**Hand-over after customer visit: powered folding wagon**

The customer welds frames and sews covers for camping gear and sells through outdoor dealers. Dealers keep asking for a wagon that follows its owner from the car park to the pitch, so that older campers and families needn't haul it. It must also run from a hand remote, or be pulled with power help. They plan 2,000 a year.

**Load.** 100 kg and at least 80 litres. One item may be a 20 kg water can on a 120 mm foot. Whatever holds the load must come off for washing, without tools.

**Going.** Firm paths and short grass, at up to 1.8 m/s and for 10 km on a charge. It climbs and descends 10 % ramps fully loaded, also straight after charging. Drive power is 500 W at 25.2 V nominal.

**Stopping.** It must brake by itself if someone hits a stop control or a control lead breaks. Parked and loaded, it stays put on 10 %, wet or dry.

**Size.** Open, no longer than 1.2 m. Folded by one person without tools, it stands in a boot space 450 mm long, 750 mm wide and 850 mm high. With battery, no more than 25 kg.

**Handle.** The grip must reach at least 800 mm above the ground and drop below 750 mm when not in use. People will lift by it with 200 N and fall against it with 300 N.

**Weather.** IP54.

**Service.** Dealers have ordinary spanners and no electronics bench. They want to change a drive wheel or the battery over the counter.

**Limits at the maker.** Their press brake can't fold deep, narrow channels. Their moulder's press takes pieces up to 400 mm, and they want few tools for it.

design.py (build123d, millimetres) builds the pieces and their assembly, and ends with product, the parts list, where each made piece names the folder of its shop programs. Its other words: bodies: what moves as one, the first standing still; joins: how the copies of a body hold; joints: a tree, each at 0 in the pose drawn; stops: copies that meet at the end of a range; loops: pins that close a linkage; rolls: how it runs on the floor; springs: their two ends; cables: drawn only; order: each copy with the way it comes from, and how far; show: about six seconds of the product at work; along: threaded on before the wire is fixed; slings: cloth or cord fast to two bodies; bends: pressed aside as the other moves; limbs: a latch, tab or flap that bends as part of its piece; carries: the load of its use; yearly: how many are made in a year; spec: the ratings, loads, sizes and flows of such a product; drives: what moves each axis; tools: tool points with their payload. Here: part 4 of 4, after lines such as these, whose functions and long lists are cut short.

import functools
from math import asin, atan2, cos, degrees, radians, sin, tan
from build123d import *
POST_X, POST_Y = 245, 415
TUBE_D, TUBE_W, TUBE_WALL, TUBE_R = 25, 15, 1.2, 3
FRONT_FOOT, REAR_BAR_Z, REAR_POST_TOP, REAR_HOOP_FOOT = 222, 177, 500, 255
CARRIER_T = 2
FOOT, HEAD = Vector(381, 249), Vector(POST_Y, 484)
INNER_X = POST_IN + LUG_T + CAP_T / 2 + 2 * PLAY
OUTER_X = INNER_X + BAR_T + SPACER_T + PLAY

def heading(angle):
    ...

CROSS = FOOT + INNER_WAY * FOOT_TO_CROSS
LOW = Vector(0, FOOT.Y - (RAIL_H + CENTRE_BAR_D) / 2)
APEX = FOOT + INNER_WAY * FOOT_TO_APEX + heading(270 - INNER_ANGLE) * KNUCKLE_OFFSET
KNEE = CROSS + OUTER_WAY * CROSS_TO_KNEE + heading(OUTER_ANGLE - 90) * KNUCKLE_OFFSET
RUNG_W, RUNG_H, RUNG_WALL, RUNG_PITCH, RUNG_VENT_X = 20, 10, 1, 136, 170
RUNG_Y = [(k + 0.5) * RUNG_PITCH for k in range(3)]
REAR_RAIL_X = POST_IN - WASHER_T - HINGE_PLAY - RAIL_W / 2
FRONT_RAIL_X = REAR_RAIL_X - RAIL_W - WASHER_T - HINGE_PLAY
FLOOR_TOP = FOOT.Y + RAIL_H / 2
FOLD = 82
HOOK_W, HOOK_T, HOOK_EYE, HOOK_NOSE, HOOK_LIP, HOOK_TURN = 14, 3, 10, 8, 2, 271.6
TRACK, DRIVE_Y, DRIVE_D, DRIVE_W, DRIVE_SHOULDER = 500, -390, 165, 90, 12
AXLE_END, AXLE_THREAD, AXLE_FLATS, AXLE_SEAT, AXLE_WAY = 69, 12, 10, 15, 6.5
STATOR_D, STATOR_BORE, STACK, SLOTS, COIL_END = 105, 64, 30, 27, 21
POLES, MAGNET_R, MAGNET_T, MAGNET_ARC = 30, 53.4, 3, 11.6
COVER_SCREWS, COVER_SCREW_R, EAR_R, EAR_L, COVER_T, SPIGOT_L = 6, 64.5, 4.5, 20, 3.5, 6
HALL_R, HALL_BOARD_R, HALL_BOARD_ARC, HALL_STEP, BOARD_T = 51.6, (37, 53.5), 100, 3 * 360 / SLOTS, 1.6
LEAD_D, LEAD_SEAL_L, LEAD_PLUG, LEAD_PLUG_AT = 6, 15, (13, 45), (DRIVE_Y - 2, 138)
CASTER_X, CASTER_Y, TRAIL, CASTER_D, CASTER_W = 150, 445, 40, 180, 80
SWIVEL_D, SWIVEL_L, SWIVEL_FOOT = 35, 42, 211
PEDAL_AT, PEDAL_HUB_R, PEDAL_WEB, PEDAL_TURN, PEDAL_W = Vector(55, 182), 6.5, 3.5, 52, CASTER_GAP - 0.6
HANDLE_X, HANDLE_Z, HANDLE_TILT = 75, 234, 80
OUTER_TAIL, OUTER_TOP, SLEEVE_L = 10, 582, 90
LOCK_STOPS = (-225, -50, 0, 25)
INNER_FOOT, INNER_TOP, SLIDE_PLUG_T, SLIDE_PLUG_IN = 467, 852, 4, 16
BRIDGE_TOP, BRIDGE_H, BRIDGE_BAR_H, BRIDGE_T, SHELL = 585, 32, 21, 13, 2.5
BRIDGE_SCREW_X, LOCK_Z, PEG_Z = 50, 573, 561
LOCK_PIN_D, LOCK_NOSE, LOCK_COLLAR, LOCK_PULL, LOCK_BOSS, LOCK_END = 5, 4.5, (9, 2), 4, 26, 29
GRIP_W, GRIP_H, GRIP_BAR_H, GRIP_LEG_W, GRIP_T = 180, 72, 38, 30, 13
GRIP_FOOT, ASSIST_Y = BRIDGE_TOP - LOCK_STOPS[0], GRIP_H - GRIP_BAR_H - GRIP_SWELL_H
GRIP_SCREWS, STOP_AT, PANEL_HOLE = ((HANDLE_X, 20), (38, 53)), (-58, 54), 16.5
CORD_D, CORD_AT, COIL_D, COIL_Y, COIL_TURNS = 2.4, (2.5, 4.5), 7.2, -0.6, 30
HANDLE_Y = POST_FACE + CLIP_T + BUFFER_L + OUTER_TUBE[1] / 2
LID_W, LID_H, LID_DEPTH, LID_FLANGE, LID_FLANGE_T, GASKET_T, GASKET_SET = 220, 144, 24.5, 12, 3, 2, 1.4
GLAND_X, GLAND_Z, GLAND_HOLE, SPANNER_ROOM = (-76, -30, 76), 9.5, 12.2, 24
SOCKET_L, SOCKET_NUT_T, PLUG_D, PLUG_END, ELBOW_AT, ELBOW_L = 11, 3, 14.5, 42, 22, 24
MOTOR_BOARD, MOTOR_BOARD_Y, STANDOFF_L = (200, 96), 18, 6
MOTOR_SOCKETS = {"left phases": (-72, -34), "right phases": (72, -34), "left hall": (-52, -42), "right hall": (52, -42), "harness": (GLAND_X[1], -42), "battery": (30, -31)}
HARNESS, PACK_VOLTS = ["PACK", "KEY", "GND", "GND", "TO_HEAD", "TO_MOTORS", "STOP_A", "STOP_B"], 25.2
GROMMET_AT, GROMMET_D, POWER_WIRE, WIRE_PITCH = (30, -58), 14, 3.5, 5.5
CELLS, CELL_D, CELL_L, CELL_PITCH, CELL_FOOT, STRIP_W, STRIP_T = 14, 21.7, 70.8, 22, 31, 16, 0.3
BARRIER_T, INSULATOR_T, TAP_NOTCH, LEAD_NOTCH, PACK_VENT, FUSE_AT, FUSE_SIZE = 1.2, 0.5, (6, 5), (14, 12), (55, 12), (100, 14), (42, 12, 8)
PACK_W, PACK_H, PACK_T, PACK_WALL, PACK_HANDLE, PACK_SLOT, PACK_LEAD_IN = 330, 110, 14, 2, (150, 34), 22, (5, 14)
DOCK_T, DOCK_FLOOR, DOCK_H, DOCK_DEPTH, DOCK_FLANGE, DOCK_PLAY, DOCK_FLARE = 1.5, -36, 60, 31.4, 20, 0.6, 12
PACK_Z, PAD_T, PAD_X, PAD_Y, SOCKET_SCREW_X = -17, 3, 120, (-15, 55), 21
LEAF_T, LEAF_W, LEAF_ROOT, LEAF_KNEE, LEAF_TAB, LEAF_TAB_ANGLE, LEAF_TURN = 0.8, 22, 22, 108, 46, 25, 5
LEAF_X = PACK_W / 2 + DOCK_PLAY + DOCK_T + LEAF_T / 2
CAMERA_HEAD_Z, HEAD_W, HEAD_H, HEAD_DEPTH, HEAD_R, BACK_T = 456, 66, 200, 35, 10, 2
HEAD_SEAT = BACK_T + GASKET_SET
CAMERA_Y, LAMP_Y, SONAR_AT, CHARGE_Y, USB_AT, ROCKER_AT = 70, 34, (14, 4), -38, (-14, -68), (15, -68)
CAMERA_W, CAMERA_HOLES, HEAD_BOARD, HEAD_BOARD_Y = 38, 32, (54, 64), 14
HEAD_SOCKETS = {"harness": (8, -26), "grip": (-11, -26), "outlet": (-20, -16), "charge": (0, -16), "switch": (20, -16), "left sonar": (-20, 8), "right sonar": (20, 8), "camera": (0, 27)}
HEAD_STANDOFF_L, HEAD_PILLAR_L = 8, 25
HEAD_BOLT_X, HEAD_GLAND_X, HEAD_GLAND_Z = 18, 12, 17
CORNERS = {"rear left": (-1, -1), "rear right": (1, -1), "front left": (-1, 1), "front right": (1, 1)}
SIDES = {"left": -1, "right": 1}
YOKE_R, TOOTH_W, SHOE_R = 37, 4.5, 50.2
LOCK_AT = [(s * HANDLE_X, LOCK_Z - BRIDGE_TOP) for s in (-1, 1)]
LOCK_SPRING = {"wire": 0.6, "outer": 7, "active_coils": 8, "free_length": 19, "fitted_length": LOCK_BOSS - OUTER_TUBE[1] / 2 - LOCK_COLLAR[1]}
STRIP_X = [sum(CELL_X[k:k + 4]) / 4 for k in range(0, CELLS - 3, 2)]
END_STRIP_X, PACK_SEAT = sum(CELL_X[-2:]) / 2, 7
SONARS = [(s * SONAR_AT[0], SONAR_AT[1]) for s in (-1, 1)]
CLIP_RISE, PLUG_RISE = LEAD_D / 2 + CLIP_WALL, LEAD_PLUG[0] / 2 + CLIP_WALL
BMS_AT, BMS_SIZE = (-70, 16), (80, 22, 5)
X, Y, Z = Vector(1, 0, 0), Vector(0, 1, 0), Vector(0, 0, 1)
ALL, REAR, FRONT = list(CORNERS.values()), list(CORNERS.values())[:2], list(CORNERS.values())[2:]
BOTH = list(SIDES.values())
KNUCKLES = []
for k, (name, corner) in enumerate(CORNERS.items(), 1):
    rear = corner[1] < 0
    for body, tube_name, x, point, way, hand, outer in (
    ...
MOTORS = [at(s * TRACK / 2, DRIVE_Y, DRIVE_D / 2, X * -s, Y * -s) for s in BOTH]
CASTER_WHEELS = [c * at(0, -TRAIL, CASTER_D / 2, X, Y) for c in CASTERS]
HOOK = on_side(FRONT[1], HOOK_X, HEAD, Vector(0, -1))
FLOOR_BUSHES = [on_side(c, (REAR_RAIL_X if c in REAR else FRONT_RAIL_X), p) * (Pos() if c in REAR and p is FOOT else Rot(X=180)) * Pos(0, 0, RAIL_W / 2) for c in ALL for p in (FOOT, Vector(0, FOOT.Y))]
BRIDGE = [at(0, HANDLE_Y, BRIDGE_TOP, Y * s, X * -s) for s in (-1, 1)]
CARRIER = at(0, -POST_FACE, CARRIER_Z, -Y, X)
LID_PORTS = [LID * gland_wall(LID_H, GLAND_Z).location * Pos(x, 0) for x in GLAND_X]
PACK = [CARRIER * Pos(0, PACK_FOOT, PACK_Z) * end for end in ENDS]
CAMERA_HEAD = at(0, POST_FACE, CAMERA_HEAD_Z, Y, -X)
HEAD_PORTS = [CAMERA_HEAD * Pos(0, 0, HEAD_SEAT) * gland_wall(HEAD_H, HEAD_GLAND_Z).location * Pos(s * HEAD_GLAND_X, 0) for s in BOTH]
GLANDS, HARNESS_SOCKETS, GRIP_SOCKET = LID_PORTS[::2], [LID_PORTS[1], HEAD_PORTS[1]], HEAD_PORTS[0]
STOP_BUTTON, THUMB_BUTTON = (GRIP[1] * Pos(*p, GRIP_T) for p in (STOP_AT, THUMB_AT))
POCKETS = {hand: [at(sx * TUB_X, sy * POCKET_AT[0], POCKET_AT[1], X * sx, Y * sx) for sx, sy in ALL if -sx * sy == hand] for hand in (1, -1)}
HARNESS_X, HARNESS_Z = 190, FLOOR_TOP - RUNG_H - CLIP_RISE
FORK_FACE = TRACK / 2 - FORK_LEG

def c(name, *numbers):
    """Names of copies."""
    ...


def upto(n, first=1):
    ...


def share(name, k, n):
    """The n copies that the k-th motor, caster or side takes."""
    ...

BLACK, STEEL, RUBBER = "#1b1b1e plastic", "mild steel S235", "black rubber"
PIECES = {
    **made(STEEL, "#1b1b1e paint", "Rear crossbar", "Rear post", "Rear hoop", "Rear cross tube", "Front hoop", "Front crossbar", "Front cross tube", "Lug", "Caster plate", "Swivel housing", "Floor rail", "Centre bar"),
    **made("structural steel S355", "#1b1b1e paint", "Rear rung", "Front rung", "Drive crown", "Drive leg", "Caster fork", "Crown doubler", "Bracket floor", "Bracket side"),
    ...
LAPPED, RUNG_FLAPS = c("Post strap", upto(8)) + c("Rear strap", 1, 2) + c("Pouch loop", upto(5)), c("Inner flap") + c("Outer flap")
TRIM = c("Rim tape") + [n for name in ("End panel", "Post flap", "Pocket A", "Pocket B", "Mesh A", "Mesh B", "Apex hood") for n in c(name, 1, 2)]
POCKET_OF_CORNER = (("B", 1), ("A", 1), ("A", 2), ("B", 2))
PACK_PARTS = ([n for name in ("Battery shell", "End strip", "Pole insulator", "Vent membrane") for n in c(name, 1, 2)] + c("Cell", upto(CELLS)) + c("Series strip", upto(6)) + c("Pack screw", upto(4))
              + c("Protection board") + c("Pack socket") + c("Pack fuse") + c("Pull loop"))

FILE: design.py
BODIES = {
    "rear frame": c("Rear crossbar"),
    # The tub lies on both floors and hangs from both frames; it is listed with one
    "rear floor": c("Floor rail", 1, 2) + c("Rear rung", upto(3)) + c("Floor rivet", 1, 2) + c("Floor bush", upto(4)) + c("Cable clip", upto(3)) + c("Cloth tub") + c("Rim tape") + c("Apex hood", 1, 2)
                  + c("Fold strap") + RUNG_FLAPS + c("Flap tape"),
    "front floor": c("Floor rail", 3, 4) + c("Front rung", upto(3)) + c("Floor bush", upto(4, 5)) + c("Cable clip", upto(3, 4)),
    "front frame": (c("Front hoop") + c("Cable clip", 7) + c("Front crossbar") + c("Front cross tube") + c("Lug", upto(4, 3)) + c("Tube plug", 5, 6) + c("Link rivet", 2) + c("Hook rivet") + c("Pivot spacer", 7, 8)
                    + [n for name in ("Caster plate", "Swivel housing", "Bracket floor", "Front foot rivet", "Handle rivet", "Handle clip", "Buffer", "Window", "Sonar", "Panel nut") for n in c(name, 1, 2)] + c("Cross sleeve", upto(4)) + c("Cross bolt", upto(4)) + c("Bracket side", upto(4))
                    + [n for name in ("Head plate", "Head board", "Camera thermal pad", "Camera module", "Head gasket", "Head shell", "Charge socket", "USB outlet", "Power switch", "Hoop strap", "Hoop tape", "Hook wave washer") for n in c(name)]
                    + c("Swivel bearing outer", upto(4)) + c("Clinch nut", 7, 8) + c("Head standoff", upto(6)) + c("Board screw", upto(6, 7)) + c("Head screw", upto(4)) + c("Head pillar", upto(4)) + c("Post strap", 3, 4, 7, 8)
                    + c("Strap tape", 3, 4, 7, 8) + c("Harness socket", 2) + c("Harness plug") + c("Grip socket") + c("Grip plug") + c("Socket nut", 2, 3)
                    + c("End panel", 2) + c("Post flap", 1, 2) + [f"{cloth} {hand}-2" for cloth in ("Pocket", "Mesh", "Hem") for hand in "AB"]),
    "centre bar": c("Centre bar") + c("Bar plug", 1, 2) + c("Shoulder screw", 1, 2),
    "handle": c("Outer tube", 1, 2) + c("Handle plug", 1, 2) + c("Guide sleeve", 1, 2) + c("Bridge rear") + c("Bridge front") + c("Handle screw", 1, 2) + c("Lock spring", 1, 2),
    "grip": c("Inner tube", 1, 2) + c("Slide plug", 1, 2) + c("Slide pin", 1, 2) + c("Grip shell") + c("Grip front") + c("Handle screw", upto(4, 3)) + c("Assist button") + c("Stop button") + c("Panel nut", 3)
            + c("Thumb button") + c("Socket nut", 4),
    "handle lock": c("Lock pin", 1, 2) + c("Lock bar") + c("Lock knob") + c("Lock screw", upto(3)),
    "fold hook": c("Fold hook") + c("Pivot spacer", 9),
    "battery": PACK_PARTS,
    "floor board": c("Floor board"),
}
for k, name in enumerate(CORNERS, 1):
    BODIES[f"{name} inner bar"] = c("Inner bar", k) + c("Bar cap", k) + c("Cross rivet", k) + c("Pivot spacer", k) + c("Knuckle rivet", k + 4) * (k < 3)
    BODIES[f"{name} outer bar"] = c("Outer bar", k)
    BODIES[f"{name} link"] = c("Corner link", k) + c("Bar cap", k + 4) + c("Knuckle rivet", k)
for k, half in enumerate(KNUCKLES, 1):
    BODIES[half["body"]] += [half["copy"], *c("Plug rivet", k)]
for k, side in enumerate(SIDES, 1):
    BODIES[f"{side} drive wheel"] = ([n for name in ("Rotor hub", "Back iron", "Rotor cover", "Cover O-ring", "Drive tyre") for n in c(name, k)]
                                     + share("Magnet", k, POLES) + share("Cover screw", k, COVER_SCREWS) + share("Motor bearing outer", k, 2) + share("Shaft seal", k, 2))
    BODIES[f"{side} caster"] = ([n for name in ("Caster fork", "Crown doubler", "Caster stem", "Stem collar", "Stem sleeve", "Stem washer", "Stem nut", "Wheel sleeve", "Wheel bolt", "Wheel nut",
                                                "Pedal rivet", "Pedal stop", "Brake tongue") for n in c(name, k)]
                                + [n for name in ("Swivel bearing inner", "Wheel bearing inner", "Wheel spacer", "Wheel washer", "Tongue rivet") for n in share(name, k, 2)])
    BODIES[f"{side} caster wheel"] = c("Caster hub", k) + c("Caster tyre", k) + share("Wheel bearing outer", k, 2)
    BODIES[f"{side} pedal"] = c("Brake pedal", k)


def joined(how, first, others):
    return [[n, first, how] for n in others]


# Frames, ladders and forks are MIG welded; the cell strips are laser welded; the pack's seam and screw bosses are glued with silicone.
# Clips, pads and spacers are self-adhesive ("glue"), straps close by hook and loop ("tie"), and the hoods are pulled over the bars ("rests")
JOINS = [
    *joined("weld", "Rear crossbar-1", c("Rear post", 1, 2) + c("Drive crown", 1, 2)), ["Rear cross tube-1", "Rear hoop-1", "weld"],
    *joined("weld", "Front hoop-1", c("Front crossbar") + c("Front cross tube") + c("Lug", 3, 4)),
    *joined("weld", "Front crossbar-1", c("Lug", 5, 6) + c("Caster plate", 1, 2) + c("Swivel housing", 1, 2) + c("Bracket side", upto(4))),
    *joined("weld", "Centre bar-1", c("Bar plug", 1, 2)),
    *[[f"Tube plug-{k}", n, "press"] for k, n in enumerate(c("Rear post", 1, 2) + c("Rear crossbar", 1, 1) + c("Front hoop", 1, 1), 1)], *joined("press", "Rear hoop-1", c("Hoop plug", 1, 2)),
    *joined("press", "Carrier-1", c("Clinch nut", upto(6)) + c("Standoff", upto(6))), *joined("press", "Head plate-1", c("Clinch nut", 7, 8) + c("Head standoff", upto(6)) + c("Head pillar", upto(4))),
    *joined("glue", "Battery dock-1", c("Dock pad", 1, 2)), *joined("glue", "Carrier-1", c("Dock pad", upto(4, 3))),
    *joined("glue", "Battery shell-1", c("Protection board") + c("Pack socket") + c("Pack fuse") + c("Battery shell", 2)), ["Pack socket-1", "Battery shell-2", "glue"],
    *joined("glue", "Pole insulator-1", c("End strip", 1) + c("Series strip", 2, 4, 6)), *joined("glue", "Pole insulator-2", c("End strip", 2) + c("Series strip", 1, 3, 5)),
    ["Dock seal-1", "Dock plug-1", "glue"], ["Grommet-1", "Carrier-1", "press"],
    *[[f"Pivot spacer-{k}", n, "glue"] for k, n in enumerate(c("Inner bar", upto(4)) + c("Rear post", 1, 2) + c("Front hoop", 1, 1) + c("Fold hook"), 1)],
    *[[n, f"Floor rail-{k}", "press"] for k in upto(4) for n in share("Floor bush", k, 2)],
    *joined("glue", "Head shell-1", c("Window", 1, 2) + c("Sonar", 1, 2)), ["Power switch-1", "Head shell-1", "snap"],
    *[[f"Cable clip-{k}", n, "glue"] for k, n in enumerate(c("Rear rung", upto(3)) + c("Front rung", upto(3)) + c("Front crossbar"), 1)],
    ["Motor thermal pad-1", "Carrier-1", "glue"], ["Camera thermal pad-1", "Head plate-1", "glue"],
    *[[f"Cell-{2 * k + n - 2}", f"Series strip-{k}", "weld"] for k in upto(6) for n in upto(4)],
    *joined("weld", "End strip-1", c("Cell", 1, 2)), *joined("weld", "End strip-2", c("Cell", CELLS - 1, CELLS)),
    *joined("sew", "Cloth tub-1", TRIM + c("Post strap", upto(8)) + c("Fold strap") + RUNG_FLAPS),
    *[[f"Strap tape-{k}", n, "sew"] for k, n in enumerate(LAPPED, 1)], ["Hoop tape-1", "Hoop strap-1", "sew"], *joined("sew", "Flap tape-1", RUNG_FLAPS),
    *joined("sew", "Rim tape-1", c("End panel", 1, 2)),
    *joined("sew", "End panel-1", c("Rear strap", 1, 2)), ["Hoop strap-1", "End panel-2", "sew"], *joined("tie", "Rear hoop-1", c("Rear strap", 1, 2)),
    *[[f"{piece} {hand}-{n}", f"Pocket {hand}-{n}" if piece == "Mesh" else f"Post strap-{k}", "sew"] for k, (hand, n) in enumerate(POCKET_OF_CORNER, 1) for piece in ("Pocket", "Mesh")],
    *[[f"Hem {hand}-{n}", f"Mesh {hand}-{n}", "sew"] for hand, n in POCKET_OF_CORNER],
    *joined("sew", "Pouch back-1", c("Pouch loop", upto(5)) + c("Rear pouch")), *joined("sew", "Rear pouch-1", c("Zip") + c("Grab strap")),
    *joined("tie", "Front hoop-1", c("Post strap", 3, 4, 7, 8) + c("Hoop strap")),
]
for k in (1, 2):
    JOINS += [
        [f"Lug-{k}", f"Rear post-{k}", "weld"], [f"Swivel housing-{k}", f"Caster plate-{k}", "weld"], *joined("weld", f"Crown doubler-{k}", c("Caster fork", k) + c("Caster stem", k)),
        *joined("press", f"Caster fork-{k}", share("Wheel spacer", k, 2)), [f"Vent membrane-{k}", f"Battery shell-{k}", "glue"],
        *joined("sew", f"Post flap-{k}", c("Post strap", k + 2, k + 6)), *joined("tie", f"Rear post-{k}", c("Post strap", k, k + 4)), *[[f"Apex hood-{k}", n, "rests"] for n in c("Inner bar", k, k + 2)],
        *joined("weld", f"Floor rail-{k}", c("Rear rung", upto(3))), *joined("weld", f"Floor rail-{k + 2}", c("Front rung", upto(3))),
        *joined("weld", f"Drive crown-{k}", share("Drive leg", k, 2)), *joined("weld", f"Bracket floor-{k}", share("Bracket side", k, 2)),
        *joined("press", f"Motor axle-{k}", c("Stator spider", k) + share("Motor bearing inner", k, 2)),
        [f"Lead seal-{k}", f"Motor axle-{k}", "glue"], [f"Plug clip-{k}", f"Drive leg-{k + 1}", "glue"], [f"Lead plug-{k}", f"Plug clip-{k}", "clamp"],
        *joined("glue", f"Stator core-{k}", share("Hall sensor", k, 3)), *joined("solder", f"Hall board-{k}", share("Hall sensor", k, 3)), [f"Hall board-{k}", f"Stator winding-{k}", "glue"],
        *joined("press", f"Rotor hub-{k}", c("Back iron", k) + c("Drive tyre", k) + c("Motor bearing outer", 2 * k) + c("Shaft seal", 2 * k)),
        *joined("press", f"Rotor cover-{k}", c("Motor bearing outer", 2 * k - 1) + c("Shaft seal", 2 * k - 1)),
        *joined("glue", f"Back iron-{k}", share("Magnet", k, POLES)),
        *joined("press", f"Swivel housing-{k}", share("Swivel bearing outer", k, 2)),
        *joined("press", f"Caster hub-{k}", share("Wheel bearing outer", k, 2) + c("Caster tyre", k)),
        *joined("press", f"Slide pin-{k}", c("Slide plug", k) + c("Inner tube", k)), [f"Handle plug-{k}", f"Outer tube-{k}", "press"],
    ]

POST_RIVETS = c("Link rivet", 1) + c("Hook catch rivet") + c("Link rivet", 2) + c("Hook rivet")
CRUMPLED = []
for k, (hand, n) in enumerate(POCKET_OF_CORNER, 1):
    side, facing = 2 - k % 2, (k + 1) % 4 + 1
    far_end = c("Front hoop") if k < 3 else c("Rear post", side) + c("Tube plug", side) + c("Rear hoop") + c("Rear cross tube") + c("Carrier")
    CRUMPLED += [[f"{cloth} {hand}-{n}", other] for cloth in ("Pocket", "Mesh", "Hem") for other in c("Floor rail", side) + c("Cross rivet", k, facing) + [POST_RIVETS[facing - 1]] + far_end]


def hinge(name, on, moves, point, axis=(1, 0, 0), **more):
    return {"name": name, "type": "hinge", "on": on, "moves": moves, "at": list(point), "axis": list(axis), **more}


def slide(name, on, moves, point, axis, span, **more):
    return {**hinge(name, on, moves, point, axis, range=list(span), **more), "type": "slide"}


def spot(corner, x, point):
    return [corner[0] * x, corner[1] * point.X, point.Y]


BOARD_LIFT = 750
JOINTS = [
    hinge("fold", "rear frame", "rear floor", spot(REAR[0], REAR_RAIL_X, FOOT), range=[0, FOLD], holds_by="hand"),
    hinge("floor middle", "rear floor", "front floor", (-FRONT_RAIL_X, 0, FOOT.Y)),
    hinge("floor front", "front floor", "front frame", spot(FRONT[0], FRONT_RAIL_X, FOOT)),
    # Swung forward and over, the hook drops on its catch on the rear post and keeps the wagon folded: by its outer notch at 75 degrees, by its inner one at the end.
    hinge("fold hook", "front frame", "fold hook", HOOK.position, holds_by=["Hook wave washer-1", "Fold hook-1"]),
    # Upright, the clips hold the handle; the hand carries it only once it is pulled out of them
    hinge("handle tilt", "front frame", "handle", (-HANDLE_X, HANDLE_Y, HANDLE_Z), (-1, 0, 0), range=[0, HANDLE_TILT], holds_by="hand"),
    slide("handle lock", "handle", "handle lock", (-HANDLE_X, HANDLE_Y, LOCK_Z), Y, (0, LOCK_PULL)),
    slide("handle slide", "handle", "grip", (-HANDLE_X, HANDLE_Y, OUTER_TOP), Z, (LOCK_STOPS[0], LOCK_STOPS[-1]), after={"handle lock": LOCK_PULL}, holds_by=["Lock pin-1", "Inner tube-2"]),
    # The pack is charged in place; to swap it, the catch is pushed aside and the pack drawn out by its loop.
    slide("battery", "rear frame", "battery", PACK[0].position, Z, (0, 260), after={"battery catch": LEAF_TURN}, comes_out=True, holds_by="hand"),
    # The floor board only lies in the tub, and is lifted out before folding.
    slide("floor board", "rear frame", "floor board", (0, 0, FLOOR_TOP), Z, (0, BOARD_LIFT), loose=True),
]
LOOPS = []
for name, corner in CORNERS.items():
    frame, side = f"{name.split()[0]} frame", name.split()[1]
    JOINTS += [
        hinge(f"{name} foot", frame, f"{name} inner bar", spot(corner, INNER_X, FOOT)),
        hinge(f"{name} cross", f"{name} inner bar", f"{name} outer bar", spot(corner, OUTER_X, CROSS)),
        hinge(f"{name} link", frame, f"{name} link", spot(corner, OUTER_X, HEAD)),
    ]
    pins = [(f"{name} link", f"{name} outer bar", OUTER_X, KNEE)]
    pins += [("centre bar", f"{name} outer bar", OUTER_X, LOW)] * (name != "rear left") + [(f"rear {side} inner bar", f"{name} inner bar", INNER_X, APEX)] * (corner in FRONT)
    LOOPS += [{"between": [a, b], "at": spot(corner, x, p), "axis": [1, 0, 0]} for a, b, x, p in pins]
JOINTS.append(hinge("centre bar", "rear left outer bar", "centre bar", spot(REAR[0], OUTER_X, LOW)))
for k, (side, s) in enumerate(SIDES.items(), 1):
    JOINTS += [
        hinge(f"{side} drive", "rear frame", f"{side} drive wheel", MOTORS[k - 1].position),
        hinge(f"{side} swivel", "front frame", f"{side} caster", (s * CASTER_X, CASTER_Y, SWIVEL_FOOT), Z),
        hinge(f"{side} caster wheel", f"{side} caster", f"{side} caster wheel", CASTER_WHEELS[k - 1].position),
        hinge(f"{side} brake", f"{side} caster", f"{side} pedal", (s * CASTER_X, CASTER_Y + PEDAL_AT.X, PEDAL_AT.Y), -X, range=[0, PEDAL_TURN], holds_by=[f"Brake tongue-{k}", f"Brake pedal-{k}"]),
    ]


def put(copies, way=None, travel=40, **more):
    return {"put": copies, **({"from": [round(v, 4) for v in way], "travel": travel} if way is not None else {}), **more}


def unit(name, steps, way=None, travel=40, **more):
    """Built aside, then put in as one."""
    return [{"group": name, "steps": steps}, put([f"@{name}"], way, travel, **more)]


def rings(name, k):
    return c(f"{name} bearing inner", k) + c(f"{name} bearing outer", k)


def motor_steps(k):
    inward = X * -BOTH[k - 1]
    rotor = [put(c("Rotor hub", k)), put(c("Back iron", k), inward, 60), put(share("Magnet", k, POLES), inward, 60), put(rings("Motor", 2 * k), inward, 80), put(c("Shaft seal", 2 * k), -inward)]
    cover = [put(c("Rotor cover", k)), put(rings("Motor", 2 * k - 1), -inward), put(c("Shaft seal", 2 * k - 1), inward), put(c("Cover O-ring", k), -inward)]
    motor = [
        put(c("Motor axle", k)), put(c("Stator spider", k) + c("Stator core", k) + c("Stator winding", k), inward, 100), put(share("Hall sensor", k, 3), inward), put(c("Hall board", k), inward),
        *unit(f"rotor {k}", rotor, -inward, 110), *unit(f"cover {k}", cover, inward, 60), put(share("Cover screw", k, COVER_SCREWS), inward), put(c("Drive tyre", k), -inward, 120)]
    ends = [put(c(name, 2 * k - n), inward * (2 * n - 1)) for name in ("Tab washer", "Axle nut") for n in (1, 0)]
    return [*unit(f"motor {k}", [*motor, *ends, put(c("Lead seal", k), in_place="poured")], -Z, 110), put(c("Plug clip", k), inward, 20), put(c("Lead plug", k), Z)]


def caster_steps(k):
    out = X * BOTH[k - 1]
    wheel = [put(c("Caster hub", k)), put(rings("Wheel", 2 * k - 1), X), put(c("Wheel sleeve", k), -X, 80), put(rings("Wheel", 2 * k), -X), put(c("Caster tyre", k), X, 90)]
    caster = [
        put(c("Caster fork", k)), put(c("Crown doubler", k), -Z, 140), put(c("Caster stem", k), -Z, 210), put(c("Brake tongue", k), -Z, 140),
        *[put(c("Tongue rivet", 2 * k - 1 + n), X * s) for n, s in enumerate(BOTH)], put(c("Pedal stop", k), X, 110), put(c("Brake pedal", k), Y, 70), put(c("Pedal rivet", k), X, 110),
        *[put(c("Wheel spacer", 2 * k - 1 + n), path=[list(X * s * 5), [0, 0, -40]]) for n, s in enumerate(BOTH)], *unit(f"wheel {k}", wheel, -Z, 110),
        put(c("Wheel washer", 2 * k - 1), X), put(c("Wheel washer", 2 * k), -X), put(c("Wheel bolt", k), out, 120), put(c("Wheel nut", k), -out), put(c("Stem collar", k), Z, 80)]
    return [put(rings("Swivel", 2 * k - 1), -Z), put(c("Stem sleeve", k), Z, 50), put(rings("Swivel", 2 * k), Z), *unit(f"caster {k}", caster, -Z, 80), put(c("Stem washer", k), Z), put(c("Stem nut", k), Z)]


def bar_steps(k, body):
    """A bar with its knuckles and cap, laid on from outside."""
    name, corner = list(CORNERS.items())[k - 1]
    halves = [(n, half) for n, half in enumerate(KNUCKLES, 1) if half["body"] == f"{name} {body}"]
    steps = [put([halves[0][1]["tube"]])]
    for n, half in halves:
        steps += [put([half["copy"]], half["out"]), put(c("Plug rivet", n), X * corner[0])]
    if body != "outer bar":
        steps.append(put(c("Bar cap", k + 4 * (body == "link")), -Vector(halves[0][1]["out"])))
    if body == "inner bar":
        steps.append(put(c("Pivot spacer", k), X * corner[0]))
    return unit(f"{name} {body}", steps, X * corner[0], 80)


def side_steps(k):
    out, rear, front = X * BOTH[k - 1], k, k + 2
    hook = [*unit("fold hook", [put(c("Fold hook")), put(c("Pivot spacer", 9), -X)], X), put(c("Hook wave washer") + c("Hook catch"), X)]
    return [
        *bar_steps(front, "inner bar"), *bar_steps(rear, "inner bar"), put(c("Rear foot rivet", k) + c("Front foot rivet", k), out, 80), put(c("Knuckle rivet", k + 4), out),
        put(c("Pivot spacer", rear + 4, front + 4), out), *bar_steps(front, "outer bar"), *bar_steps(rear, "outer bar"), put(c("Cross rivet", rear, front), out, 60), put(c("Shoulder screw", k), out),
        *bar_steps(front, "link"), *bar_steps(rear, "link"), put(c("Knuckle rivet", rear, front), out), *hook * (k == 2), put(POST_RIVETS[k - 1::2], out, 60)]


def ladder(end, first):
    bushes = [put(c("Floor bush", n), Plane(FLOOR_BUSHES[n - 1]).z_dir, 20) for n in upto(4, 2 * first - 1)]
    return [put(c("Floor rail", first)), put(c(f"{end} rung", upto(3)), X), put(c("Floor rail", first + 1), X), *bushes]


def handle_leg(k):
    steps = [put(c("Inner tube", k)), put(c("Slide plug", k), -Z), put(c("Slide pin", k), Y), put(c("Guide sleeve", k), Z, 380), put(c("Outer tube", k), -Z, 650), put(c("Handle plug", k), -Z)]
    return unit(f"leg {k}", steps, Y)


LID_WAY, HEAD_WAY = Plane(LID_PORTS[0]).z_dir, Plane(HEAD_PORTS[0]).z_dir
HANDLE_STEPS = [
    put(c("Bridge rear")), *handle_leg(1), *handle_leg(2), put(c("Lock pin", 1, 2), Y), put(c("Lock spring", 1, 2), Y), put(c("Bridge front"), Y), put(c("Handle screw", 1, 2), -Y),
    *unit("lock bar", [put(c("Lock bar")), put(c("Lock knob"), Y), put(c("Lock screw", 3), -Y)], Y), put(c("Lock screw", 1, 2), Y), put(c("Grip shell"), -Y), put(c("Assist button"), Y),
    *unit("grip front", [put(c("Grip front")), put(c("Stop button") + c("Thumb button"), Y), put(c("Panel nut", 3) + c("Socket nut", 4), -Y)], Y), put(c("Handle screw", 3, 4), -Y), put(c("Handle screw", 5, 6), Y)]
HEAD_SHELL_STEPS = [
    put(c("Head shell")), put(c("Harness socket", 2) + c("Grip socket"), path=[list(HEAD_WAY * -14), [0, -40, 0]]), put(c("Socket nut", 2, 3), HEAD_WAY),
    put(c("Window", 1, 2) + c("Sonar", 1, 2) + c("Charge socket") + c("USB outlet") + c("Power switch"), Y), put(c("Panel nut", 1, 2), -Y, 50)]
HEAD_STEPS = [
    put(c("Head plate")), put(c("Clinch nut", 7, 8), Y), put(c("Head standoff", upto(6)) + c("Head pillar", upto(4)), -Y), put(c("Camera thermal pad"), Y), put(c("Head board") + c("Camera module"), Y), put(c("Board screw", upto(6, 7)), Y),
    put(c("Head gasket"), Y), *unit("head shell", HEAD_SHELL_STEPS, Y, 50), put(c("Head screw", upto(4)), Y)]
FRONT_STEPS = [
    put(c("Front hoop")), put(c("Front crossbar") + c("Front cross tube"), Y), put(c("Lug", upto(4, 3)), -Y), put(c("Caster plate", 1, 2), -Z), put(c("Swivel housing", 1, 2), Z, 60), put(c("Bracket side", upto(4)), Y), put(c("Bracket floor", 1, 2), Y),
    put(c("Tube plug", 5, 6), -Z), *caster_steps(1), *caster_steps(2), put(c("Cross sleeve", upto(4)), -Y), put(c("Handle clip", 1, 2), Y), put(c("Buffer", 1, 2), Y, 60), put(c("Cross bolt", 3, 4), -Y),
    *unit("camera head", HEAD_STEPS, Y), put(c("Cross bolt", 1, 2), -Y), *unit("handle", HANDLE_STEPS, path=[[0, 0, 30], [0, 90, 0]]), *[put(c("Handle rivet", k), X * s) for k, s in enumerate(BOTH, 1)]]
# The motors' short leads are drawn through their glands and given their inner plugs on the bench, before the lid is closed.
LID_STEPS = [
    put(c("Controller lid")), put(c("Gland", 1, 2), LID_WAY), put(c("Gland nut", 1, 2), path=[list(LID_WAY * -7), [0, 40, 0]]),
    put(c("Harness socket", 1), path=[list(LID_WAY * -14), [0, 40, 0]]), put(c("Socket nut", 1), LID_WAY)]
DOCK_STEPS = [put(c("Battery dock")), put(c("Dock plug"), -Z), put(c("Board screw", 13, 14), Z, 80), put(c("Dock pad", 1, 2) + c("Dock seal"), Z, 80)]
CARRIER_STEPS = [
    put(c("Carrier")), put(c("Clinch nut", upto(6)) + c("Standoff", upto(6)) + c("Grommet") + c("Dock pad", upto(4, 3)), Y), *unit("dock", DOCK_STEPS, Y), put(c("Dock rivet", 1, 2), -Y),
    put(c("Battery catch"), Y), put(c("Catch rivet", 1, 2), -Y), put(c("Motor thermal pad"), -Y),
    put(c("Motor board"), -Y), put(c("Board screw", upto(6)), -Y), put(c("Lid gasket"), -Y), *unit("lid", LID_STEPS, -Y), put(c("Lid screw", upto(6)), -Y)]
CELL_STEPS = [put(c("End strip", 1))]
for k in upto(CELLS // 2):
    CELL_STEPS += [*[put(c("Cell", n), Z * (-1) ** (k + 1), 80) for n in (2 * k - 1, 2 * k)], put(c("Series strip", k) if k < CELLS // 2 else c("End strip", 2), Z * (-1) ** (k + 1))]
PACK_STEPS = [
    put(c("Battery shell", 1)), put(c("Protection board") + c("Pack socket") + c("Pack fuse") + c("Vent membrane", 1), Y),
    *unit("cell block", [*CELL_STEPS, put(c("Pole insulator", 1), -Z), put(c("Pole insulator", 2), Z)], Y), *unit("pack cover", [put(c("Battery shell", 2)), put(c("Vent membrane", 2), -Y)], Y),
    put(c("Pack screw", 1, 2), -Y), put(c("Pack screw", 3, 4), Y), put(c("Pull loop"), in_place="threaded")]
TUB_STEPS = [
    put(c("Cloth tub")), put(c("Fold strap"), Z, 320), put(c("End panel", 1, 2), Z, 300), put(c("Rim tape"), Z),
    *[put(c(name, n), X * (1 if place.position.X > 0 else -1)) for kind in ("Mesh", "Hem", "Pocket") for name, hand in ((f"{kind} A", 1), (f"{kind} B", -1)) for n, place in enumerate(POCKETS[hand], 1)],
    *[put(c("Apex hood", k) + c("Post flap", k), X * s) for k, s in enumerate(BOTH, 1)]]
POUCH_STEPS = [put(c("Rear pouch")), put(c("Zip"), in_place="threaded"), put(c("Grab strap"), -Y), put(c("Pouch back"), Y)]

ORDER = [
    put(c("Rear crossbar")), put(c("Rear post", 1, 2), Z), put(c("Drive crown", 1, 2), -Z), put(c("Drive leg", upto(4)), -Z), put(c("Lug", 1, 2), Y), put(c("Tube plug", 1, 2), Z), put(c("Tube plug", 3), -X), put(c("Tube plug", 4), X),
    *motor_steps(1), *motor_steps(2), *unit("carrier", CARRIER_STEPS, -Y, 60),
    *unit("rear hoop", [put(c("Rear hoop")), put(c("Rear cross tube"), -Y), put(c("Hoop plug", 1, 2), -Z)], -Y, 60), put(c("Hoop bolt", upto(4)), -Y, 70), put(c("Post sleeve", upto(4)), Y), put(c("Hoop nut", upto(4)), Y),
    *unit("rear floor", ladder("Rear", 1), Y, 60), *unit("front floor", ladder("Front", 3), Y, 60), *[put(c("Floor rivet", k), X * s) for k, s in enumerate(BOTH, 1)],
    *unit("front frame", FRONT_STEPS, Y, 60),
    *unit("centre bar", [put(c("Centre bar")), put(c("Bar plug", 1), -X), put(c("Bar plug", 2), X)], -Z), *side_steps(1), *side_steps(2),
    put(c("Cable clip", upto(6)), -Z, 20), put(c("Cable clip", 7), Z, 20), put(c("Harness elbow"), LID_WAY, 20), put(c("Harness plug") + c("Grip plug"), HEAD_WAY, 20),
    *unit("battery", PACK_STEPS, Z, 260),
    # Straps, flaps and tapes are sewn on at the bench; they are listed where they are closed round the frame
    *unit("tub", TUB_STEPS, Z, 360), put(c("Post strap", upto(8)) + c("Hoop strap") + c("Rear strap", 1, 2) + RUNG_FLAPS, in_place="tied"),
    *unit("pouch", POUCH_STEPS, -Y), put(c("Pouch loop", upto(5)), in_place="tied"), put(c("Strap tape", upto(len(LAPPED))) + c("Hoop tape") + c("Flap tape"), in_place="tied"),
    put(c("Floor board"), Z, 340),
]


def run(body, frame, *rows):
    """Points of a cable in a frame's coordinates, each with its direction."""
    points = [(frame * Pos(*row[:3])).position for row in rows]
    return [[body, [round(v, 2) for v in p], [round(v, 3) for v in ((frame * Pos(Vector(row[:3]) + Vector(row[3]))).position - p).normalized()]] for p, row in zip(points, rows)]


def cable(d, *runs, finish=RUBBER):
    return {"d": d, "finish": finish, "through": [point for points in runs for point in points]}


def motor_socket(name, way=Y):
    x, y = MOTOR_SOCKETS[name]
    return x, y + MOTOR_BOARD_Y, STANDOFF_L + BOARD_T + 4, way


def head_socket(name, way=-Z, pin=0):
    x, y = HEAD_SOCKETS[name]
    return x + pin, y + HEAD_BOARD_Y, HEAD_STANDOFF_L + BOARD_T + 3, way


RED, WORLD = "red rubber", Pos()
PAIR = ((-1, RED), (1, RUBBER))
GLAND_UP = CARRIER_T + GASKET_SET + GLAND_Z
CABLES = []
for motor, (side, s) in zip(MOTORS, SIDES.items()):
    gland, axle, leg = s * GLAND_X[2], TRACK / 2 - AXLE_END, s * (FORK_FACE - PLUG_RISE)
    CABLES += [
        cable(LEAD_D, run("rear frame", motor, (20, 0, 10, -X), (0, 0, 30, Z), (0, 0, AXLE_END, Z)),
              run("rear frame", WORLD, (s * (axle - 19), DRIVE_Y, 102, Z), (s * (axle - 6), DRIVE_Y - 1, 120, (s, 0, 0.4)), (leg, *LEAD_PLUG_AT, Z))),
        cable(LEAD_D, run("rear frame", WORLD, (leg, LEAD_PLUG_AT[0], LEAD_PLUG_AT[1] + LEAD_PLUG[1], Z), (s * 168, -402, 212, (-s, -0.5, 0.6)), (s * 112, -434, 234, (-s, -0.5, 0.35))),
              run("rear frame", CARRIER, (gland, -96, GLAND_UP, Y), (gland, -58, GLAND_UP, Y))),
        cable(4.5, run("rear frame", CARRIER, (gland, -58, GLAND_UP, Y), motor_socket(f"{side} phases"))),
        cable(3, run("rear frame", motor, (20, 0, 10, X), (YOKE_R - 3, 0, STACK / 2 + 3, (1, 0, 0.4))), finish=RED),
        cable(1.6, run("rear frame", motor, (20, 0, 10, X), (29, 0, 20, (0.3, 0, 1)), (HALL_BOARD_R[0] + 3, 0, COIL_END + BOARD_T + 0.9, X))),
        cable(2.5, run("rear frame", CARRIER, (gland, -58, GLAND_UP, Y), (s * 62, -40, GLAND_UP + 4, (-s, 1, 0)), motor_socket(f"{side} hall", -Z))),
    ]
LANE, LANE_END = (RUNG_Y[0] - RUNG_W / 2, RUNG_Y[-1] + RUNG_W / 2), HARNESS_X - 35
HEAD_GLAND_UP = HEAD_SEAT + HEAD_GLAND_Z
LID_WALL, HEAD_WALL, SOCKET_BACK = -LID_H / 2, -HEAD_H / 2, SHELL + 8
CORD = Pos(HANDLE_X + CORD_AT[0], HANDLE_Y - CORD_AT[1], 0)
COIL_Z = (INNER_FOOT + LOCK_STOPS[-1] + SLIDE_PLUG_IN + 2, GRIP_FOOT + GRIP_SCREWS[0][1] - 6)
COIL_STEP = (COIL_Z[1] - COIL_Z[0]) / COIL_TURNS / 4
COIL = [(*tuple(heading(90 * k) * COIL_D / 2)[:2], COIL_Z[0] + k * COIL_STEP, heading(90 * k + 90) * COIL_D / 2 * radians(90) + Z * COIL_STEP) for k in range(4 * COIL_TURNS + 1)]
STOP_SIDE, GRIP_TOP_RUN = (-STOP_AT[0], HANDLE_Y, GRIP_FOOT + STOP_AT[1]), GRIP_FOOT + 65
ASSIST_TAGS, THUMB_TAGS = Vector(0, HANDLE_Y, GRIP_FOOT + ASSIST_Y + 14), (THUMB_BUTTON * Pos(0, 0, -14)).position
CABLES += [
    # The harness is a finished lead with a plug at each end. It lies along each of the three floor hinges, so that folding twists it and doesn't kink it.
    # Between them it hangs under the rungs, inboard of all four rails, where the folded ladders stay 13 apart or more.
    cable(4, run("rear frame", CARRIER, motor_socket("harness", -Y), (GLAND_X[1], LID_WALL + SOCKET_BACK, GLAND_UP, -Y))),
    cable(LEAD_D, run("rear frame", HARNESS_SOCKETS[0], (0, -ELBOW_L, ELBOW_AT, -Y)), run("rear frame", WORLD, (-38, -396, 254, (-0.6, 1, -0.6)), (-64, -FOOT.X, FOOT.Y, -X)),
          run("rear floor", WORLD, (-LANE_END, -FOOT.X, FOOT.Y, -X), *[(-HARNESS_X, -y, HARNESS_Z, Y) for y in LANE[::-1]], (-LANE_END, 0, FOOT.Y, X)),
          run("front floor", WORLD, (LANE_END, 0, FOOT.Y, X), *[(HARNESS_X, y, HARNESS_Z, Y) for y in LANE], (LANE_END, FOOT.X, FOOT.Y, -X)),
          run("front frame", WORLD, (14, FOOT.X, FOOT.Y + 2, -X), (-HEAD_GLAND_X, POST_Y - 7, FRONT_FOOT + TUBE_D + CLIP_RISE, Y), (-HEAD_GLAND_X, POST_Y + 7, FRONT_FOOT + TUBE_D + CLIP_RISE, Y)),
          run("front frame", HARNESS_SOCKETS[1], (0, 0, PLUG_END + 36, -Z), (0, 0, PLUG_END, -Z))),
    cable(4, run("front frame", CAMERA_HEAD, (HEAD_GLAND_X, HEAD_WALL + SOCKET_BACK, HEAD_GLAND_UP, Y), (HEAD_GLAND_X, -60, 15, Y), head_socket("harness", Y))),
    cable(3, run("front frame", CAMERA_HEAD, head_socket("grip", -Y), (-HEAD_GLAND_X, -60, 15, -Y), (-HEAD_GLAND_X, HEAD_WALL + SOCKET_BACK, HEAD_GLAND_UP, -Y))),
    # A retractile cord of five cores. Its tail runs straight past the pivot and through the slide plug's slot; its coil stays in the inner tube, 90 to 340 long, and keeps the tail taut.
    cable(CORD_D, run("front frame", GRIP_SOCKET, (0, 0, PLUG_END, Z)), run("front frame", WORLD, (22, HANDLE_Y - 4, 244, (0.1, 0, -1)), (46, HANDLE_Y - 4, 214, X), (68, HANDLE_Y - CORD_AT[1], 214, X)),
          run("handle", CORD, (0, 0, HANDLE_Z - OUTER_TAIL - 1, Z), (0, 0, HANDLE_Z + 3, Z)),
          run("grip", CORD, (0, 0, INNER_FOOT - SLIDE_PLUG_T, Z), (0, 0, INNER_FOOT + SLIDE_PLUG_IN, Z), (0.5, 1.5, COIL_Z[0] - 3, Z)), run("grip", Pos(HANDLE_X, HANDLE_Y + COIL_Y, 0), *COIL, (5.6, 0, COIL_Z[1] + 6, Z), (5.6, 0, INNER_TOP, Z)),
          run("grip", WORLD, (STOP_SIDE[0] + 7, *STOP_SIDE[1:], -X))),
    # The cord's jacket ends at the stop button. Two cores go on to the assist button and the thumb button, in series: a hand that only lifts or pulls calls for no drive.
    *[cable(1.2, run("grip", WORLD, (STOP_SIDE[0], HANDLE_Y - s, STOP_SIDE[2] + 7, (-1, 0, 1)), (STOP_SIDE[0] - 10, HANDLE_Y - s, GRIP_TOP_RUN, -X), *end), finish=finish) for (s, finish), end in zip(PAIR, (
        [(20, HANDLE_Y + 1, GRIP_TOP_RUN, -X), (*(ASSIST_TAGS + X * 2.5), -Z)],
        [(THUMB_TAGS.X + 20, HANDLE_Y - 3, GRIP_TOP_RUN, -X), (*(THUMB_TAGS + Vector(4, -6, 5)), (-1, 0, -1)), (*(THUMB_TAGS + Z * 2.5), Y)]))],
    cable(1.2, run("grip", WORLD, (*(ASSIST_TAGS - X * 2.5), Z), (-20, HANDLE_Y - 6, GRIP_TOP_RUN - 3, -X), (THUMB_TAGS.X + 20, HANDLE_Y - 6, GRIP_TOP_RUN - 3, -X),
                   (*(THUMB_TAGS + Vector(5, -6, 0)), (-1, 0, -1)), (*(THUMB_TAGS - Z * 2.5), Y)), finish=RED),
    *[cable(1.4, run("front frame", CAMERA_HEAD, (s * 2.5, CHARGE_Y + 4, 22, Y), (s * 2, -14, 21, Y), head_socket("charge", pin=2 * s)), finish=finish) for s, finish in enumerate((RED, RUBBER, "white rubber"), -1)],
    cable(2, run("front frame", CAMERA_HEAD, (USB_AT[0], USB_AT[1] + 8, 23, Y), (-20, -16, 22, Y), head_socket("outlet"))),
    *[cable(1.4, run("front frame", CAMERA_HEAD, (ROCKER_AT[0] + s * 2.4, ROCKER_AT[1] + s * 3, 23, Y), (16 + s * 1.5, -50, 21, Y), (20 + s, -16, 22, Y), head_socket("switch", pin=s)), finish=RED) for s in BOTH],
    *[cable(1.6, run("front frame", CAMERA_HEAD, (x, y, HEAD_SEAT + HEAD_DEPTH - 11, -Z), (x * 1.2, y + 9, 20, Y), head_socket(f"{side} sonar"))) for side, (x, y) in zip(SIDES, SONARS)],
    cable(1.6, run("front frame", CAMERA_HEAD, (0, CAMERA_Y - 15, HEAD_STANDOFF_L + BOARD_T, Z), (0, CAMERA_Y - 22, 19, -Y), head_socket("camera"))),
]
for s, finish in PAIR:
    (x, y), plug = GROMMET_AT, DOCK_FLOOR - DOCK_T - 10
    CABLES.append(cable(POWER_WIRE, run("rear frame", CARRIER, (s * 5, plug, PACK_Z, -Y), (16, y - 6 + s * 2.5, PACK_Z, X), (x + s * WIRE_PITCH / 2, y, -3, Z), (x + s * WIRE_PITCH / 2, y, 4, Z),
                                        (x + s * 3.6, y + 14, 15, Y), (x + s * 3.6, *motor_socket("battery")[1:])), finish=finish))
CELL_TOP, CELL_UNDER, PACK_SIDE = CELL_FOOT + CELL_L + STRIP_T, CELL_FOOT - STRIP_T, PACK_W / 2 - PACK_WALL - 2.8
BMS_UP, FUSE_UP, TAP_Z = PACK_T - PACK_WALL - BOARD_T - 1, PACK_T - PACK_WALL - FUSE_SIZE[2] / 2, (TAP_NOTCH[1] - STRIP_W) / 2
CABLES += [
    cable(POWER_WIRE, run("battery", PACK[0], (END_STRIP_X, CELL_TOP, 0, (1, 0.8, 0)), (PACK_SIDE - 9, CELL_TOP + 2.6, -2, X), (PACK_SIDE, CELL_TOP - 6.4, 0, -Y), (PACK_SIDE, 33, 0, -Y),
                          (PACK_SIDE - 10, 23, 0, -X), (FUSE_AT[0] + FUSE_SIZE[0] / 2, FUSE_AT[1], FUSE_UP, -X)), finish=RED),
    cable(POWER_WIRE, run("battery", PACK[0], (FUSE_AT[0] - FUSE_SIZE[0] / 2, FUSE_AT[1], FUSE_UP, -X), (12, 25, 0, -X), (0, 16, 0, -Y)), finish=RED),
    cable(POWER_WIRE, run("battery", PACK[0], (-END_STRIP_X, CELL_UNDER, 0, (1, -1, 0)), (BMS_AT[0] - BMS_SIZE[0] / 2 + 4, BMS_AT[1], BMS_UP, X))),
    cable(POWER_WIRE, run("battery", PACK[0], (BMS_AT[0] + BMS_SIZE[0] / 2 - 4, BMS_AT[1], BMS_UP, X), (-18, 24, 3, X), (-9, 16, 0, -Y))),
    # The seven balance leads, one from each series strip and one from the positive end strip, lie on the insulators, each in its own lane, and end in the protection board's fusible resistors.
    *[cable(0.9, run("battery", PACK[0], (x, CELL_UNDER, TAP_Z, -Y), (x - 6, CELL_UNDER - 2.5 - k, TAP_Z + 1, -X), (BMS_AT[0] - 9 + 3 * k, CELL_UNDER - 2.5 - k, TAP_Z + 1, -X),
                     (BMS_AT[0] - 16 + 3 * k, BMS_AT[1] + 8, BMS_UP + 1, Z)), finish="white rubber") for k, x in enumerate(STRIP_X[1::2])],
    *[cable(0.9, run("battery", PACK[0], (x, CELL_TOP, TAP_Z, Y), (x - 8, CELL_TOP + 1.6, 3 * k - 1, -X), (8 - PACK_SIDE, CELL_TOP + 1.6, 3 * k - 1, -X), (-PACK_SIDE, CELL_TOP - 6.4, 3 * k - 3, -Y),
                     (-PACK_SIDE, 33, 3 * k - 3, -Y), (9 - PACK_SIDE, 23, 3 * k - 3, X), (BMS_AT[0] - 28 + 3 * k, BMS_AT[1] + 8, BMS_UP + 1, Z)), finish="white rubber") for k, x in enumerate(STRIP_X[::2] + [END_STRIP_X])],
]

product = {
    "name": "Person-following folding wagon",
    "yearly": 2000,
    "pieces": PIECES,
    "bodies": BODIES,
    "joins": JOINS,
    "joints": JOINTS,
    "loops": LOOPS,
    "stops": [
        {"joint": "fold", "at": 0, "between": ["Floor rail-1", "Centre bar-1"]},
        {"joint": "handle tilt", "at": 0, "between": ["Outer tube-1", "Buffer-1"]},
        {"joint": "handle tilt", "at": HANDLE_TILT, "between": ["Outer tube-1", "Bracket floor-1"]},
        {"joint": "handle slide", "at": LOCK_STOPS[0], "between": ["Grip shell-1", "Bridge rear-1"]},
        {"joint": "handle slide", "at": LOCK_STOPS[-1], "between": ["Slide plug-1", "Guide sleeve-1"]},
        {"joint": "handle lock", "at": 0, "between": ["Lock pin-1", "Outer tube-2"]},
        {"joint": "handle lock", "at": LOCK_PULL, "between": ["Lock pin-1", "Bridge front-1"]},
        *[{"joint": f"{side} brake", "at": angle, "between": [f"Brake pedal-{k}", f"Pedal stop-{k}"]} for k, side in enumerate(SIDES, 1) for angle in (0, PEDAL_TURN)],
    ],
    "springs": [{"copy": f"Lock spring-{k}", "from": ["handle", list((BRIDGE[1] * Pos(*p, LOCK_BOSS)).position)], "to": ["handle lock", list((BRIDGE[1] * Pos(*p, LOCK_BOSS - LOCK_SPRING["fitted_length"])).position)]} for k, p in enumerate(LOCK_AT, 1)],
    "limbs": [{"name": "battery catch", "of": "Battery catch-1", "box": [[LEAF_X - 5, LEAF_ROOT, PACK_Z - LEAF_W], [LEAF_X + LEAF_TAB, LEAF_KNEE + LEAF_TAB, 0]],
               "at": list((CARRIER * Pos(LEAF_X, LEAF_ROOT, PACK_Z)).position), "axis": [0, 1, 0], "range": [0, LEAF_TURN]}],
    "bends": [[f"{a}-{k}", f"{b}-{k}"] for k in (1, 2) for a, b in (("Handle clip", "Outer tube"), ("Brake tongue", "Brake pedal"))] + CRUMPLED,
    "slings": [*[[n, "rear frame", "front frame"] for n in ("Cloth tub-1", "Rim tape-1")], *[[f"Apex hood-{k}", f"rear {side} inner bar", f"front {side} inner bar"] for k, side in enumerate(SIDES, 1)]],
    "rolls": {"along": [0, 1, 0], "wheels": [[f"{side} {joint}", f"{tyre}-{k}"] for k, side in enumerate(SIDES, 1) for joint, tyre in (("drive", "Drive tyre"), ("caster wheel", "Caster tyre"))]},
    # Direct drive: 260 rpm, 6.9 N m rated, twice that for a start; braking is electric.
    "drives": [{"joint": f"{side} drive", "by": [f"Stator core-{k}", f"Back iron-{k}"], "rated": 6.9, "peak": 14, "speed": 1560} for k, side in enumerate(SIDES, 1)],
    "tools": [{"on": "Rear rung-1", "at": [0, 0, FLOOR_TOP], "payload_kg": 100}],
    "carries": [{"on": c("Rear rung", upto(3)) + c("Front rung", upto(3)), "newtons": 1000}],
    # Rails. 25.2 V (21 to 29.4), which the controller holds to 30 A: 7S2P pack of 25 A cells on copper strips, its 40 A fuse and protection board, blade dock, 4 mm2 wires, twelve 80 V MOSFETs (20 A peak a motor).
    # Braking charges the pack. What a full pack won't take, the controller burns in the windings as current that makes no torque, and it slows the wagon when their thermistors read hot.
    # Above 31 V a comparator shorts the windings, whatever the controller does.
    # 25.2 V, 2 A: chip fuse, harness, power switch, the head's lamp and 5 V 3 A converter; the charge socket feeds the pack this way through a diode, at 1.5 A.
    # 12 V for the gate drivers and, through 180R a motor, the Hall sensors; 5 V for the buffer; 3.3 V: controllers, radio, tilt sensor. All are made on the motor board from the bus.
    # The power switch wakes them, and the controller holds them on until the wagon is level and at rest: a lost harness, fuse or switch leaves it braking.
    # A second converter behind the power switch keeps the gate drivers up if those rails fail, or the pack cuts off. Switched off, the wagon rolls freely.
    # The stop button has two poles, one fed and one grounded. Either one, the charger's plug, a broken core or a controller reset disables the bridges' buffer, which turns every high side off and every low side on.
    # Each motor: three half bridges with two-way shunt amplifiers, three Hall inputs and a thermistor, one 6 mm lead (3 x 1.5 mm2, 6 signals) with a sealed plug on the fork. Braking is electric; the pedals park it.
    # Camera module, two sonars, grip (stop, assist and thumb buttons), USB outlet, charge socket, power switch: a socket each on the head board, which talks to the motor board over the 8-core harness.
    # The remote and the charger are sold with it and left out
    "cables": CABLES,
    "order": ORDER,
    "show": [
        {"move": {"roll": 700}, "seconds": 1},
        {"move": {"left drive": -120, "right drive": -400, "left swivel": 45, "right swivel": 35}, "seconds": 0.7},
        {"move": {"roll": 1100, "left swivel": 0, "right swivel": 0}, "seconds": 0.7},
        {"move": {"handle lock": LOCK_PULL}, "seconds": 0.2},
        {"move": {"handle slide": LOCK_STOPS[-1], "handle tilt": 50}, "seconds": 0.7},
        {"move": {"handle slide": LOCK_STOPS[0], "handle tilt": 0}, "seconds": 0.8},
        {"move": {"handle lock": 0}, "seconds": 0.2},
        {"move": {"floor board": BOARD_LIFT}, "seconds": 0.3},
        {"move": {"fold": FOLD}, "seconds": 0.7},
        {"move": {"fold hook": HOOK_TURN}, "seconds": 0.4},
        {"move": {"fold hook": 0}, "seconds": 0.3},
        {"move": {"fold": 0}, "seconds": 0.7},
        {"move": {"floor board": 0}, "seconds": 0.3},
    ],
    "spec": {"grams": 23000, "volts": PACK_VOLTS, "watts": 500, "ip": 54, "loads": [
        {"on": "Grip shell-1", "newtons": 200, "way": [0, 0, 1], "at": [0, HANDLE_Y, GRIP_FOOT + ASSIST_Y]},
        {"on": "Grip front-1", "newtons": 300, "way": [0, -1, 0], "at": [0, HANDLE_Y + GRIP_T, GRIP_FOOT + GRIP_H - GRIP_BAR_H / 2]},
        {"on": "Caster fork-1", "newtons": 340, "way": [0, -1, 0], "at": list(CASTER_WHEELS[0].position)}]},
}
